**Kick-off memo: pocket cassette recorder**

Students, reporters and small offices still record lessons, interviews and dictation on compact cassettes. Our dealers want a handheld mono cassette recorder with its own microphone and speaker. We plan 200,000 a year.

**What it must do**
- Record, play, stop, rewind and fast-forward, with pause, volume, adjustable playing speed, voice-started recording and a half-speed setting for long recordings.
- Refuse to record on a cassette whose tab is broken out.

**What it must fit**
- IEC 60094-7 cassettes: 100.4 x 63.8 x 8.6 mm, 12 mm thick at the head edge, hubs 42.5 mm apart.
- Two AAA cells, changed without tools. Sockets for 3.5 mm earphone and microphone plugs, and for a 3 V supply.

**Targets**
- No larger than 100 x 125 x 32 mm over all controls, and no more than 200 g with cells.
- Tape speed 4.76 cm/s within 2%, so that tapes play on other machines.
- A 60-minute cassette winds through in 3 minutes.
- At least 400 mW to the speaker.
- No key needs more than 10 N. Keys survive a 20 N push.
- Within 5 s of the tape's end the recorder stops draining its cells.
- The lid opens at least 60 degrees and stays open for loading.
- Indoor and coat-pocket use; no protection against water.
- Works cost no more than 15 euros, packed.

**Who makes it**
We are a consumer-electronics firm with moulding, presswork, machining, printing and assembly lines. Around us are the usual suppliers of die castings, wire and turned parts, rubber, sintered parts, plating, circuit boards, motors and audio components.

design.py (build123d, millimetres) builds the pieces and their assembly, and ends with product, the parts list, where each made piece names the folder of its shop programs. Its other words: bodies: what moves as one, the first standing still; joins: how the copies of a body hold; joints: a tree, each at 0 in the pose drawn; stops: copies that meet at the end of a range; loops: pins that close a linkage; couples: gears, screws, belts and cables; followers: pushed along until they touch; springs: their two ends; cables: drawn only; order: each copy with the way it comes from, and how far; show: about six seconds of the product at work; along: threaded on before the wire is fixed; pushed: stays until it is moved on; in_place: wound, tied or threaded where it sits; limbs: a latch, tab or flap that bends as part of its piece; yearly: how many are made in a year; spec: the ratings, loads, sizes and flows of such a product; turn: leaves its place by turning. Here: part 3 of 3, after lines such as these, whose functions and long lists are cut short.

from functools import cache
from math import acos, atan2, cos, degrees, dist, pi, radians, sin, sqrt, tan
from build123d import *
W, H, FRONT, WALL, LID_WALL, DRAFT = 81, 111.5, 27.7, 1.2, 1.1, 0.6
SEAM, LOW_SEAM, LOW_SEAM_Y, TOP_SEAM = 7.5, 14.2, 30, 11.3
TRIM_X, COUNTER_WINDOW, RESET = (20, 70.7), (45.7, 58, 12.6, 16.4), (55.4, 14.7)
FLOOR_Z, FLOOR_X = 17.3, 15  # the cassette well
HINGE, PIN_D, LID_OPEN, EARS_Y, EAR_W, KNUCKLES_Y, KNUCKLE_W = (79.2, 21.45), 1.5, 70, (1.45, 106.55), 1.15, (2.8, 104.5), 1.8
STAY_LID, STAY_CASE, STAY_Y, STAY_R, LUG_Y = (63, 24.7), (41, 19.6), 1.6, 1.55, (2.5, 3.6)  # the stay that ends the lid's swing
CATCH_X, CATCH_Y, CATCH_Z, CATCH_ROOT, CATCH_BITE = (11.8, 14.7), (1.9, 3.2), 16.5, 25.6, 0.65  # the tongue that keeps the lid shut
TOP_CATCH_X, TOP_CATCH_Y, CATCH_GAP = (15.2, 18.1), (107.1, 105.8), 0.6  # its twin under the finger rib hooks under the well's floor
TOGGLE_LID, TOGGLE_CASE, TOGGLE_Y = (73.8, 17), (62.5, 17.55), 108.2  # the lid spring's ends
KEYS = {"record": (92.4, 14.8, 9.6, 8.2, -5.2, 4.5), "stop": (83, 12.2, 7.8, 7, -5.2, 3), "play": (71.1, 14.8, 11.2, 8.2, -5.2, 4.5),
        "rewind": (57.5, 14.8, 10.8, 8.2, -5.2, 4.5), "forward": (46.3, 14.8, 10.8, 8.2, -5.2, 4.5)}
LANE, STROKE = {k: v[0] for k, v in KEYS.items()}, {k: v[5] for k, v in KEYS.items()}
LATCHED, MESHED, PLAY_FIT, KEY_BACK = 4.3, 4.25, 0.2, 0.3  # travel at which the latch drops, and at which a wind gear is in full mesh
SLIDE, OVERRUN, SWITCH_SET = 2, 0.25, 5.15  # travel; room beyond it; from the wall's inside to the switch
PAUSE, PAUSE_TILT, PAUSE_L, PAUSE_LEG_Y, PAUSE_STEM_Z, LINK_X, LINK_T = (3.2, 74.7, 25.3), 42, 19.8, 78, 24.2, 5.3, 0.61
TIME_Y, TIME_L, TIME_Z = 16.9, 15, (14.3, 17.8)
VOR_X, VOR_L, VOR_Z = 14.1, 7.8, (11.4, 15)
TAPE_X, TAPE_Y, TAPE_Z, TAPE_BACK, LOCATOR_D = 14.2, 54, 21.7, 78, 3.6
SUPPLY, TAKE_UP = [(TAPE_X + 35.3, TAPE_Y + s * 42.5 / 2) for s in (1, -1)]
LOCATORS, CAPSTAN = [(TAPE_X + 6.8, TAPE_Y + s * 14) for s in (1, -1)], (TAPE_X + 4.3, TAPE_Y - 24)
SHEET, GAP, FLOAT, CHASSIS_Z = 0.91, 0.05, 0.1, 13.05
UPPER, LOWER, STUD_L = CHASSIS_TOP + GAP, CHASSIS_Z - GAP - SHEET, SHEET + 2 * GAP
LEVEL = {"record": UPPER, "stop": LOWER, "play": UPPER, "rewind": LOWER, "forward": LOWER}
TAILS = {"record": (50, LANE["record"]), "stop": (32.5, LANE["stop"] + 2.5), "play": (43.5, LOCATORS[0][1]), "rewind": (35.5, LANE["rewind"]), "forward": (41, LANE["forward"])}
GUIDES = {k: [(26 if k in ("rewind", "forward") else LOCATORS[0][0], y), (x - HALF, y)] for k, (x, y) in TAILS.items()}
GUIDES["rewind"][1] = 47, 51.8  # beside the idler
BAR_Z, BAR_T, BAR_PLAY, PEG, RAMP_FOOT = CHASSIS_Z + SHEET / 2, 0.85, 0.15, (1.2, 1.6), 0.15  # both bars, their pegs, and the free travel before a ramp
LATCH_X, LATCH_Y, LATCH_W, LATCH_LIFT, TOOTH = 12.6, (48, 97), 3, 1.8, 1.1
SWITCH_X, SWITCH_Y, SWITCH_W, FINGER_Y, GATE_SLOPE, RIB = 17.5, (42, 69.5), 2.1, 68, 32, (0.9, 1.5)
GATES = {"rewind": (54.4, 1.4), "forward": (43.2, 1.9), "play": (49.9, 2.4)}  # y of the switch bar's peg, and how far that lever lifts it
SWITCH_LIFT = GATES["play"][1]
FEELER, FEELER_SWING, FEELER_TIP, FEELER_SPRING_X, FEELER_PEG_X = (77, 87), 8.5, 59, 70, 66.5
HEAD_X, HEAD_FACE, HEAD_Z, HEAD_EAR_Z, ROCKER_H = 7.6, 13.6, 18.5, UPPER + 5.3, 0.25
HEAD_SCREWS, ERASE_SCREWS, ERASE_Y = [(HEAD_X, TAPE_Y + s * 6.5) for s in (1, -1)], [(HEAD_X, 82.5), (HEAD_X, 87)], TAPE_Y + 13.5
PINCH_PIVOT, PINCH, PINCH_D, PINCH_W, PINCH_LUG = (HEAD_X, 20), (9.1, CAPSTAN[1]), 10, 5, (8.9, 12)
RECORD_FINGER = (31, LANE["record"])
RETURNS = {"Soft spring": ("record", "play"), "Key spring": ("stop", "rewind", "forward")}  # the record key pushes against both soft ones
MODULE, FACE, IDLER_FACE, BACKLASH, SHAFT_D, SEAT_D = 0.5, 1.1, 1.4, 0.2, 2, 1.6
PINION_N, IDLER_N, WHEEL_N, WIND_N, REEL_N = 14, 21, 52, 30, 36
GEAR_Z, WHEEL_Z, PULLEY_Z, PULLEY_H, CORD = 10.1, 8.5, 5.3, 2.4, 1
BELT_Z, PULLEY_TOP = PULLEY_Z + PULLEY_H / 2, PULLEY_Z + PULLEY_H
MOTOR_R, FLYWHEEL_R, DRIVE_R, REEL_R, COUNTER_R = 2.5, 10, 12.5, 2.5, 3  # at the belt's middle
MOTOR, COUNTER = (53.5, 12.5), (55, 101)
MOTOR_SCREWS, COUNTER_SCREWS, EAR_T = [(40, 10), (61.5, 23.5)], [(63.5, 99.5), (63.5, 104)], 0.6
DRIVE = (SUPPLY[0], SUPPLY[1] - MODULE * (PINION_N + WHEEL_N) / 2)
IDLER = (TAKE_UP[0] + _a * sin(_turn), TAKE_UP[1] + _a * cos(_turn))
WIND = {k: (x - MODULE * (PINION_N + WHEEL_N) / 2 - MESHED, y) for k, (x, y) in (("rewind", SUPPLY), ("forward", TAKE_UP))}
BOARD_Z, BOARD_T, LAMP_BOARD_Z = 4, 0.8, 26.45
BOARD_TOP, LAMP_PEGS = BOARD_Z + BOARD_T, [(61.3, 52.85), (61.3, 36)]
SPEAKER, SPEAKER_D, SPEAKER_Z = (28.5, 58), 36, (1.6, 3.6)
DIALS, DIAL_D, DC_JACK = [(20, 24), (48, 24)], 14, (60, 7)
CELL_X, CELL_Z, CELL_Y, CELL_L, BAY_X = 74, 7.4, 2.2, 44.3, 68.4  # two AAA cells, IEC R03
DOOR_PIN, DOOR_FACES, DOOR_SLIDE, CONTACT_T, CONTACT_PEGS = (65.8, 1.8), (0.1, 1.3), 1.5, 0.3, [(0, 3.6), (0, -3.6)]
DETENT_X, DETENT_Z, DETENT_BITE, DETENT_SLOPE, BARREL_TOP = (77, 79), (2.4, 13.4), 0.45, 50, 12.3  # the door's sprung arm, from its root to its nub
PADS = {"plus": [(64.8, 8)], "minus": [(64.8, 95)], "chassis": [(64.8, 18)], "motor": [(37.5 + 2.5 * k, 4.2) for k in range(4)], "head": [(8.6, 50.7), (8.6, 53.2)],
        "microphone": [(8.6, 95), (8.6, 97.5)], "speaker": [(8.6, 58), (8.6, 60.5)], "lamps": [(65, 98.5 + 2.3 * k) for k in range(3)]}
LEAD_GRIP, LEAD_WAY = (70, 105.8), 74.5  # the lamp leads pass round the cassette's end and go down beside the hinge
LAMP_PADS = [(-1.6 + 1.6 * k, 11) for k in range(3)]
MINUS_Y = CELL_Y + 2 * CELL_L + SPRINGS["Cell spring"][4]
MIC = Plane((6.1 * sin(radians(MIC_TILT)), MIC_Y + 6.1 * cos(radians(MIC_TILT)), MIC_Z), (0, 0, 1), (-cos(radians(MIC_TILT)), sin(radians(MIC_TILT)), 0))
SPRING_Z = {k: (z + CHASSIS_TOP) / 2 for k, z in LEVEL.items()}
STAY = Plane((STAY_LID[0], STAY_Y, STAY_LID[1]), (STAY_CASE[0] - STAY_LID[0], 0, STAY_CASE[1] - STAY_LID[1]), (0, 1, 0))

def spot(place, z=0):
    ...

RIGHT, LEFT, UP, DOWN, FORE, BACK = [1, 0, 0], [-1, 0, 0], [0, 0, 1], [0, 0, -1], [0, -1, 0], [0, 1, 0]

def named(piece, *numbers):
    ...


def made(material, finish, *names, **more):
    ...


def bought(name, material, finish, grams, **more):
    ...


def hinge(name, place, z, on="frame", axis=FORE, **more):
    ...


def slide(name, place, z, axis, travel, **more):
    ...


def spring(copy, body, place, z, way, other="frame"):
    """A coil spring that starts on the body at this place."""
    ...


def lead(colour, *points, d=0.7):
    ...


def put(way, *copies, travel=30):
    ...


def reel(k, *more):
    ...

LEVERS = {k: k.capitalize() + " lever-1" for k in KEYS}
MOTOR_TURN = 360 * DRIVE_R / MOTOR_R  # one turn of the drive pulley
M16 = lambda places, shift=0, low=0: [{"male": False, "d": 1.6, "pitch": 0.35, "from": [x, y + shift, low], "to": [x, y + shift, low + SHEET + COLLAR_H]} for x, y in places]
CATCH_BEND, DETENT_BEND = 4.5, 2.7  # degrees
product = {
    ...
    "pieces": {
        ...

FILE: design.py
        **made("galvanised steel DX51D", "zinc steel", "Play lever", threads=M16(HEAD_SCREWS, -LANE["play"])),
        **made("galvanised steel DX51D", "zinc steel", "Record lever", threads=M16(ERASE_SCREWS, -LANE["record"])),
        **made("steel DC01", "nickel", "Cell contact"),
        **made("cold-heading steel C10C", "nickel", "Guide stud", "Short post", "Long post", "Drive post", "Pinch post", "Locating pin", set=True),
        **made("stainless steel 304", "stainless steel", "Roller pin", "Reel shaft", "Stay pin", "Lid pin", "Door pin"),
        **made("stainless steel 420", "stainless steel", "Capstan"),

        **made("zinc", "zinc", "Flywheel"),

        **made("spring steel", "steel", "Key spring", "Soft spring", "Latch spring", "Pinch spring", "Clutch spring", "Drag spring"),
        **made("spring steel", "nickel", "Cell spring"),
        **made("spring steel", "steel", "Lid spring", flexible=True),
        **made("FR4", "green", "Main board", "Lamp board"),
        "Cell": {"bought": "CELL AAA"},
        # The M1.6 screws are set with locking lacquer
        "Deck screw": {"bought": "ISO7045 M1.6x2.5"}, "Head screw": {"bought": "ISO7045 M1.6x5"}, "Case screw": {"bought": "TAPPING 1.7x6.5"},
        "Speaker screw": {"bought": "TAPPING 1.4x3"},
        **bought("plain washer ISO 7089, 1.7 x 4 x 0.3", "zinc steel", "zinc steel", {"Speaker washer": 0.024}),
        **bought("oil-impregnated sintered bronze bush 2 x 4 x 6", "sintered bronze", "bronze", {"Bush": 0.37}),
        **bought("shim washer 4 x 5.4 x 0.2", "stainless spring steel 301", "stainless steel", {"Thrust washer": 0.016}),
        **bought("push-on retaining washer for a 2 mm shaft", "PA6", "black plastic", {"Capstan washer": 0.005}),
        **bought("pinch roller 10 x 5 with a bush for a 1.5 mm pin", "rubber NBR", "black rubber", {"Pinch roller": 0.5}),
        **bought("mono cassette record/play head with tape guide, 250 ohm", "permalloy", "chrome", {"Head": 2}),
        **bought("permanent-magnet cassette erase head on its foot", "PBT-GF30", "black plastic", {"Erase head": 0.8}),
        **bought("flat three-phase capstan motor 21 x 3.2 with pulley, 3 V 1.5 W, 6 ohm, 1820 rpm, 3.1 mN m stalled", "zinc steel", "zinc steel", {"Motor": 6, "Motor pulley": 0.45}),
        **bought("round urethane belt 1 mm, endless, 171 long", "TPU", "black rubber", {"Capstan belt": 0.2}, flexible=True),
        **bought("round rubber belt 1 mm, endless, 66 long", "rubber CR", "black rubber", {"Counter belt": 0.07}, flexible=True),
        **bought("three-digit tape counter with pulley and reset", "acetal (POM)", "black plastic", {"Counter": 1.3, "Counter pulley": 0.13, "Reset button": 0.05}),
        **bought("two-wire electret insert, 4 mm, 2 V", "aluminium", "aluminium", {"Microphone": 0.05}),
        **bought("thin loudspeaker 36 x 3.4, 8 ohm, 0.5 W", "zinc steel", "zinc steel", {"Speaker": 6}),
        **bought("switched jack socket 3.5 mm for boards, axis 6.5 high", "PA6-GF30", "black plastic", {"Jack": 0.9}),
        **bought("switched DC socket 2.35 x 0.7 for boards, 3 V 1 A", "PA6-GF30", "black plastic", {"DC socket": 0.3}),
        **bought("side slide switch SPDT 7 x 2.8, 2 mm travel, 12 V 0.3 A", "PA6-GF30", "black plastic", {"Slide switch": 0.05, "Switch lever": 0.008}),
        **bought("sprung detector switch, 0.5 N, makes at 0.6 mm, 3 mm travel, 12 V 1 A", "PA6-GF30", "black plastic", {"Power switch": 0.12, "Power plunger": 0.015}),
        **bought("sprung record/play switch, 6 poles, changes over at 1.5 mm, 3 mm travel, 12 V 0.1 A", "PA6-GF30", "black plastic", {"Record switch": 0.6, "Record plunger": 0.015}),
        **bought("flat carbon potentiometer 10 mm, 10k, with a click at the middle", "PA6-GF30", "black plastic", {"Potentiometer": 0.15, "Potentiometer rotor": 0.04}),
    },
    "bodies": {
        "frame": ["Front cabinet-1"],
        "lid": ["Lid-1", "Window-1", "Lamp lens-1", "Lamp lens-2", "Lamp board-1", "Stay pin-1", "Cassette pad-1", "Cassette pad-2"], "stay": ["Stay-1"],
        "door": ["Battery door-1", "Cell contact-1"],
        "record": [LEVERS["record"], "Record key-1", "Erase head-1", "Head screw-3", "Head screw-4", "Long post-1"],
        "stop": [LEVERS["stop"], "Stop key-1"],
        "play": [LEVERS["play"], "Play key-1", "Head seat-1", "Head-1", "Head screw-1", "Head screw-2", "Pinch post-1"],
        "rewind": [LEVERS["rewind"], "Rewind key-1", "Short post-1", "Short post-3"],
        "forward": [LEVERS["forward"], "Forward key-1", "Short post-2"],
        "latch": ["Latch bar-1"], "switch bar": ["Switch bar-1"], "feeler": ["Feeler-1"], "pinch": ["Pinch arm-1", "Roller pin-1"], "roller": ["Pinch roller-1"],
        "motor": ["Motor pulley-1"], "capstan": ["Capstan-1", "Flywheel-1", "Capstan washer-1"], "drive": ["Drive pulley-1"], "idler": ["Idler-1"],
        # Each felt lies loose between its wheel and gear, and goes with whichever drags it
        "supply wheel": ["Reel wheel-1"], "take-up wheel": ["Reel wheel-2"], "supply": reel(1, "Reel pulley", "Drag spring"), "take-up": reel(2, "Reflector", "Clutch spring"),
        "rewind gear": ["Wind gear-1"], "forward gear": ["Wind gear-2"], "counter": ["Counter pulley-1"], "reset": ["Reset button-1"],
        "power": ["Power plunger-1"], "record switch": ["Record plunger-1"],
        "pause": ["Pause slider-1", "Pause link-1", "Switch lever-1"], "time": ["Time slider-1", "Switch lever-2"], "voice": ["Voice slider-1", "Switch lever-3"],
        "volume": ["Dial-1", "Potentiometer rotor-1"], "speed": ["Dial-2", "Potentiometer rotor-2"],
    },
    "joins": [
        *([a, "Lid-1", "glue"] for a in ("Window-1", *named("Lamp lens", 1, 2), *named("Cassette pad", 1, 2))), ["Lid-1", "Lamp board-1", "stake"], ["Battery door-1", "Cell contact-1", "stake"],
        *([a, "Front cabinet-1", "press"] for a in named("Lid pin", 1, 2)), ["Door pin-1", "Rear cabinet-1", "press"],
        ["Microphone case-1", "Front cabinet-1", "glue"],
        ["Microphone cushion-1", "Microphone case-1", "press"], ["Microphone-1", "Microphone cushion-1", "press"], ["Pause slider-1", "Pause link-1", "stake"],
        ["Stay pin-1", "Lid-1", "press"], ["Stay pin-2", "Front cabinet-1", "press"], ["Cell spring-1", "Cell contact-2", "solder"],
        *([LEVERS[k], k.capitalize() + " key-1", "press"] for k in KEYS),
        *([a, "Chassis-1", "stake"] for a in named("Guide stud", *range(1, 15)) + named("Locating pin", 1, 2) + ["Drive post-1"]),
        *([a, "Chassis-1", "press"] for a in named("Bush", 1, 2, 3)),
        *([a, LEVERS[k], "stake"] for a, k in zip(named("Short post", 1, 2, 3) + ["Pinch post-1", "Long post-1"], ("rewind", "forward", "rewind", "play", "record"))),
        *([f"Reel shaft-{k}", a, "press"] for k, end in ((1, "Reel pulley-1"), (2, "Reflector-1")) for a in (f"Spindle-{k}", f"Reel gear-{k}", end)),
        *([f"Dial-{k}", f"Potentiometer rotor-{k}", "press"] for k in (1, 2)),
        ["Capstan-1", "Flywheel-1", "press"], ["Capstan-1", "Capstan washer-1", "press"], ["Roller pin-1", "Pinch arm-1", "press"],
        *([a, "Main board-1", "solder"] for a in named("Jack", 1, 2) + named("Slide switch", 1, 2, 3) + named("Potentiometer", 1, 2) + ["DC socket-1", "Power switch-1", "Record switch-1"]),
    ],
    "joints": [
        # Nobody presses the catches: wall and floor cam them aside when the lid is pulled or shut
        hinge("lid", (HINGE[0], H / 2), HINGE[1], axis=UP, range=[0, LID_OPEN], after={"catch": CATCH_BEND, "top catch": CATCH_BEND}, holds_by=["Lid-1", "Front cabinet-1"]),
        hinge("stay", (STAY_LID[0], STAY_Y), STAY_LID[1], "lid", UP),
        # The tongue keeps the door from swinging, and the detent keeps it from sliding
        hinge("door", DOOR_PIN, CELL_Z, axis=BACK, type="turn-slide", range={"slide": [0, DOOR_SLIDE], "turn": [0, 90]}, after={"detent": DETENT_BEND, "door.slide": DOOR_SLIDE}, lifted=True,
              holds_by=["Battery door-1", "Rear cabinet-1"]),
        *(slide(k, GUIDES[k][0], LEVEL[k], RIGHT, STROKE[k]) for k in KEYS if k != "record"),
        # The cassette's tab turns the feeler, and the record lever pushes the play lever in with it
        slide("record", GUIDES["record"][0], UPPER, RIGHT, STROKE["record"], after={"feeler": FEELER_SWING, "play": STROKE["play"]}),
        slide("latch", (LATCH_X, LANE["play"]), BAR_Z, UP, LATCH_LIFT), slide("switch bar", (SWITCH_X, TAPE_Y), BAR_Z, UP, SWITCH_LIFT),
        hinge("feeler", FEELER, UPPER, axis=BACK, range=[0, FEELER_SWING]),
        hinge("pinch", PINCH_PIVOT, UPPER + 2, "play", range=[0, 7]), hinge("roller", PINCH, TAPE_Z, "pinch"),
        hinge("motor", MOTOR, BELT_Z), hinge("capstan", CAPSTAN, GEAR_Z), hinge("drive", DRIVE, GEAR_Z), hinge("idler", IDLER, GEAR_Z, "rewind"),
        # The supply reel too rides on its wheel's felt, but lightly: the tape pulls it round against that drag
        hinge("supply wheel", SUPPLY, GEAR_Z), hinge("take-up wheel", TAKE_UP, GEAR_Z), hinge("supply", SUPPLY, FLOOR_Z),
        hinge("take-up", TAKE_UP, FLOOR_Z, "take-up wheel", holds_by=["Felt-2", "Reel wheel-2"]),
        *(hinge(k + " gear", WIND[k], GEAR_Z, k) for k in WIND),
        hinge("counter", COUNTER, BELT_Z), slide("reset", (RESET[0], H), RESET[1], DOWN, 1.5),
        slide("power", (SWITCH_X, FINGER_Y), BOARD_TOP + 2.5, UP, 3), slide("record switch", RECORD_FINGER, BOARD_TOP + 5.8, RIGHT, 3),
        slide("pause", PAUSE[:2], PAUSE[2], DOWN, SLIDE, holds_by=["Slide switch-1", "Switch lever-1"]),
        slide("time", (0, TIME_Y), TIME_Z[0], DOWN, SLIDE, holds_by=["Slide switch-2", "Switch lever-2"]),
        slide("voice", (VOR_X, H), VOR_Z[0], LEFT, SLIDE, holds_by=["Slide switch-3", "Switch lever-3"]),
        *(hinge(n, DIALS[k], WALL, range=[-130, 130], holds_by=[f"Potentiometer-{k + 1}", f"Potentiometer rotor-{k + 1}"]) for k, n in enumerate(("volume", "speed"))),
    ],
    "limbs": [{"name": "catch", "of": "Lid-1", "box": [[CATCH_X[0] - 0.2, 0, LOW_SEAM], [CATCH_X[1] + 0.2, CATCH_Y[1] + 0.3, CATCH_ROOT]],
               "at": spot((CATCH_X[0], sum(CATCH_Y) / 2), CATCH_ROOT), "axis": RIGHT, "range": [0, CATCH_BEND]},
              {"name": "top catch", "of": "Lid-1", "box": [[TOP_CATCH_X[0] - 0.2, TOP_CATCH_Y[1] - 0.3, LOW_SEAM], [TOP_CATCH_X[1] + 0.2, TOP_CATCH_Y[0] + 1.5, CATCH_ROOT]],
               "at": spot((TOP_CATCH_X[0], sum(TOP_CATCH_Y) / 2), CATCH_ROOT), "axis": LEFT, "range": [0, CATCH_BEND]},
              {"name": "detent", "of": "Battery door-1", "box": [[DETENT_X[0] - DOOR_PIN[0] - 0.2, -2, DETENT_Z[0] + 0.4], [W - DOOR_PIN[0], 0, LOW_SEAM]],
               "at": spot((sum(DETENT_X) / 2, sum(DOOR_FACES) / 2), DETENT_Z[0] + 0.4), "axis": DOWN, "range": [0, DETENT_BEND]}],
    "loops": [{"between": ["stay", "frame"], "type": "slot", "at": spot((STAY_CASE[0], STAY_Y), STAY_CASE[1]), "axis": UP, "along": spot(tuple(STAY.x_dir), STAY.x_dir.Z)}],
    "stops": [{"joint": "lid", "at": 0, "between": ["Lid-1", "Front cabinet-1"]}, {"joint": "lid", "at": LID_OPEN, "between": ["Stay-1", "Stay pin-2"]}],
    "couples": [
        {"follows": "capstan", "drive": "motor", "ratio": MOTOR_R / FLYWHEEL_R, "between": ["Flywheel-1", "Motor pulley-1"], "belt": "Capstan belt-1"},
        {"follows": "drive", "drive": "motor", "ratio": MOTOR_R / DRIVE_R, "between": ["Drive pulley-1", "Motor pulley-1"], "belt": "Capstan belt-1"},
        {"follows": "supply wheel", "drive": "drive", "ratio": -PINION_N / WHEEL_N, "between": ["Reel wheel-1", "Drive pulley-1"]},
        {"follows": "counter", "drive": "supply", "between": ["Counter pulley-1", "Reel pulley-1"], "belt": "Counter belt-1"},
    ],
    "followers": [
        {"joint": "latch", "between": ["Latch bar-1", *LEVERS.values()], "toward": -1},
        {"joint": "switch bar", "between": ["Switch bar-1", *(LEVERS[k] for k in GATES)], "pushed": True},
        # The idler leaves its mesh in rewind, so it and the take-up wheel turn only as far as teeth push them: 14 to 21 to 52
        {"joint": "idler", "between": ["Idler-1", "Drive pulley-1"], "pushed": True},
        {"joint": "take-up wheel", "between": ["Reel wheel-2", "Idler-1"], "pushed": True},
        {"joint": "power", "between": ["Power plunger-1", "Switch bar-1"], "toward": -1},
        {"joint": "record switch", "between": ["Record plunger-1", "Long post-1"], "toward": -1},
        {"joint": "pinch", "between": ["Pinch roller-1", "Capstan-1"], "toward": -1},
    ],
    "springs": [
        *(spring(f"{name}-{n}", k, TAILS[k], SPRING_Z[k], RIGHT) for name, levers in RETURNS.items() for n, k in enumerate(levers, 1)),
        spring("Latch spring-1", "latch", (LATCH_X, LATCH_Y[1]), BAR_Z, UP),
        spring("Latch spring-2", "feeler", (FEELER_SPRING_X, FEELER[1] + 0.8), SPRING_Z["record"], UP),
        spring("Pinch spring-1", "pinch", (PINCH_LUG[0] + 1, PINCH_LUG[1]), UPPER + SHEET / 2, RIGHT, "play"),
        {"copy": "Lid spring-1", "from": ["frame", spot((TOGGLE_CASE[0], TOGGLE_Y - 2), TOGGLE_CASE[1])], "to": ["lid", spot((TOGGLE_LID[0], TOGGLE_Y - 1), TOGGLE_LID[1])]},
    ],
    # The plus lead and the lamp leads each have a loop, which door and lid take up as they open
    "cables": [
        lead("red", ("door", BAY_X + 1.5, 1.7, 3.2), ("frame", 67.4, 3.5, 4.6), ("frame", 65.7, 4.7, 6.2), ("frame", 65.9, 6, 10), ("frame", 65.4, 9, 9.5), ("frame", *PADS["plus"][0], BOARD_TOP)),
        lead("black", ("frame", BAY_X + 1.5, MINUS_Y + 0.1, 12.4), ("frame", 67.6, MINUS_Y, 12.5), ("frame", 65.4, 95.6, 10), ("frame", *PADS["minus"][0], BOARD_TOP)),
        lead("green", ("frame", MOTOR_SCREWS[1][0] + 2.6, MOTOR_SCREWS[1][1] - 1, CHASSIS_Z), ("frame", 65.3, 20, 9), ("frame", *PADS["chassis"][0], BOARD_TOP)),
        *(lead(c, ("frame", 44.6 + k, 6.9 - 1.1 * k, 11), ("frame", x + 1, y, 8.5), ("frame", x, y, BOARD_TOP)) for k, (c, (x, y)) in enumerate(zip(("grey", "orange", "black", "red"), PADS["motor"]))),
        *(lead(c, ("play", HEAD_X - 1.2, y, TAPE_Z), ("frame", 3.5 + k, 44, 21.5), ("frame", 3.5 + k, 37, 19), ("frame", 3.5 + k, 37, 9), ("frame", x, y, BOARD_TOP))
          for k, (c, (x, y)) in enumerate(zip(("white", "blue"), PADS["head"]))),
        *(lead(c, ("frame", *MIC.from_local_coords((k, 0, -1))), ("frame", *MIC.from_local_coords((k, 0, -3.2))), ("frame", 5.5, y + 4, 13), ("frame", x, y, BOARD_TOP))
          for c, k, (x, y) in zip(("red", "black"), (0.6, -0.6), PADS["microphone"])),
        *(lead(c, ("frame", SPEAKER[0] - 8.2, y + 0.7, SPEAKER_Z[1]), ("frame", SPEAKER[0] - 9, y + 0.7, 6), ("frame", x + 2, y, 6), ("frame", x, y, BOARD_TOP)) for c, (x, y) in zip(("red", "black"), PADS["speaker"])),
        *(lead("brown", ("lid", LAMP_PEGS[0][0] + u, LAMP_PEGS[0][1] + v, LAMP_BOARD_Z), ("lid", 61.3 + u / 4, 68, 26.4), ("lid", 61.3 + u / 4, 92, 26.35), ("lid", 63 + u / 4, 103, 26.35),
               ("lid", 67, LEAD_GRIP[1], 26 + u / 4), ("lid", *LEAD_GRIP, 26 + u / 4), ("lid", 73, LEAD_GRIP[1], 25.6 + u / 4), ("frame", 76.3 + u / 4, 105.5, 21.5), ("frame", LEAD_WAY + 0.7 + u / 4, 105.2, 17.5),
               ("frame", LEAD_WAY + 0.7 + u / 4, 105.2, 15), ("frame", 76 + u / 4, 104, 8.5), ("frame", 68.5, y + 2, 7.5), ("frame", x, y, BOARD_TOP), d=0.4) for (u, v), (x, y) in zip(LAMP_PADS, PADS["lamps"])),
    ],
    # The belts are stretched over their pulleys and the lid spring is hooked in; the cells slide in through the door's opening,
    # here before the door is pinned, where the owner swings it open
    "order": [
        {"group": "deck", "steps": [
            put(FORE, "Chassis"), put(BACK, "Bush-1", "Bush-2"), put(FORE, "Bush-3"), put(FORE, "Latch bar", "Switch bar"), put(FORE, "Latch spring-1"),
            put(BACK, LEVERS["stop"], LEVERS["rewind"], LEVERS["forward"]), put(FORE, LEVERS["play"]), put(FORE, LEVERS["record"]), put(FORE, "Feeler"),
            put(FORE, *named("Guide stud", *range(1, 7)), *named("Locating pin", 1, 2)), put(BACK, *named("Guide stud", *range(7, 15))),
            put(FORE, *named("Soft spring", 1, 2), "Latch spring-2"), put(BACK, *named("Key spring", 1, 2, 3)), put(BACK, *named("Wind gear", 1, 2)), put(BACK, *named("Short post", 1, 2)),
            {"group": "pinch", "steps": [put(FORE, "Pinch arm"), put(UP, "Pinch roller"), put(FORE, "Roller pin")]}, put(FORE, "@pinch"), put(FORE, "Pinch post"), put(FORE, "Pinch spring"),
            put(BACK, "Motor", "Motor pulley"), put(BACK, *named("Deck screw", 4, 5)),
            put(BACK, *named("Reel gear", 1, 2)), put(FORE, *named("Reel shaft", 1, 2)), put(FORE, *named("Spindle", 1, 2)), put(BACK, *named("Felt", 1, 2)), put(BACK, *named("Reel wheel", 1, 2)),
            put(BACK, *named("Thrust washer", 1, 2)), put(BACK, "Drag spring", "Clutch spring"), put(BACK, "Reel pulley", "Reflector"),
            put(BACK, "Idler"), put(BACK, "Short post-3", "Long post"), put(BACK, "Drive pulley"), put(BACK, "Drive post"),
            {"group": "capstan", "steps": [put(BACK, "Capstan"), put(BACK, "Flywheel")]}, put(BACK, "@capstan"), put(FORE, "Capstan washer"), {"put": ["Capstan belt-1"], "in_place": "wound"},
            put(FORE, "Head seat", "Erase head"), put(FORE, "Head"), put(FORE, *named("Head screw", 1, 2, 3, 4))]},
        {"group": "microphone", "steps": [put(FORE, "Microphone cushion"), put(spot(tuple(MIC.z_dir)), "Microphone"), put(spot(tuple(MIC.z_dir)), "Microphone case")]},

        {"group": "board", "steps": [
            put(FORE, "Main board"), put(FORE, *named("Jack", 1, 2), "DC socket", "Power switch", "Power plunger", "Record switch", "Record plunger", *named("Slide switch", 1, 2, 3), *named("Switch lever", 1, 2, 3)),
            put(BACK, *named("Potentiometer", 1, 2), *named("Potentiometer rotor", 1, 2)), put(BACK, *named("Dial", 1, 2))]},
        {"group": "door", "steps": [put(UP, "Battery door"), put(UP, "Cell contact-1")]},
        {"group": "rear", "steps": [
            put(FORE, "Rear cabinet"), put(FORE, "Speaker", "Cell contact-2"), put(FORE, *named("Speaker washer", 1, 2)), put(FORE, *named("Speaker screw", 1, 2)), put(FORE, "Cell spring"),
            put(DOWN, "Cell-2", travel=100), put(DOWN, "Cell-1", travel=55), put(DOWN, "@door"), put(FORE, "Door pin")]},
        {"group": "lid", "steps": [put(FORE, "Lid"), put(FORE, "Window", *named("Lamp lens", 1, 2)), put(BACK, "Lamp board", *named("Cassette pad", 1, 2)), put(BACK, "Stay"), put(DOWN, "Stay pin-1")]},
        put(FORE, "Front cabinet"), put(spot(tuple(MIC.z_dir)), "@microphone"), put(BACK, "Pause link"), put(LEFT, "Pause slider"),
        put(BACK, "@deck"), put(FORE, *named("Deck screw", 1, 2, 3)), put(LEFT, *(k.capitalize() + " key" for k in KEYS)),
        {"put": ["Counter-1", "Counter pulley-1", "Reset button-1"], "path": [[0, 0, -3.5], [0, 30, 0]]}, put(BACK, *named("Deck screw", 6, 7)), {"put": ["Counter belt-1"], "in_place": "wound"},
        put(FORE, "@lid"), put(DOWN, "Lid pin-1"), put(UP, "Lid pin-2"), put(DOWN, "Stay pin-2"), {"put": ["Lid spring-1"], "in_place": "threaded"},
        put(BACK, "Time slider", "Voice slider"), put(BACK, "@board"), put(BACK, "@rear"), put(BACK, *named("Case screw", 1, 2, 3, 4)),
    ],

    "show": [
        {"move": {"catch": CATCH_BEND, "top catch": CATCH_BEND}, "seconds": 0.1}, {"move": {"lid": LID_OPEN}, "seconds": 0.8}, {"move": {"play": LATCHED}, "seconds": 0.5}, {"light": True, "seconds": 0.1},
        {"move": {"motor": MOTOR_TURN, "roller": -MOTOR_TURN * MOTOR_R / FLYWHEEL_R * SHAFT_D / PINCH_D}, "seconds": 2, "steady": True},
        {"move": {"stop": STROKE["stop"]}, "seconds": 0.3}, {"move": {"play": 0}, "seconds": 0.2}, {"move": {"stop": 0}, "seconds": 0.2}, {"move": {"rewind": LATCHED}, "seconds": 0.4},
        {"move": {"motor": 2 * MOTOR_TURN, "rewind gear": 360, "supply": -360 * WIND_N / REEL_N}, "seconds": 1, "steady": True},
        {"move": {"stop": STROKE["stop"]}, "seconds": 0.3}, {"move": {"rewind": 0}, "seconds": 0.2}, {"move": {"stop": 0, "lid": 0}, "seconds": 0.7}, {"move": {"catch": 0, "top catch": 0}, "seconds": 0.1},
    ],
    "spec": {"size": [86.3, 28.9, 113.4], "grams": 173, "volts": 3, "watts": 1,
             "loads": [{"on": "Play key-1", "newtons": 20, "way": RIGHT, "at": spot((KEYS["play"][4], LANE["play"]), KEYS["play"][1])}],
             "work": [{"drive": "play", "by": "finger", "out": "switch bar", "travel": SWITCH_LIFT, "newtons": 0.5}]},
}
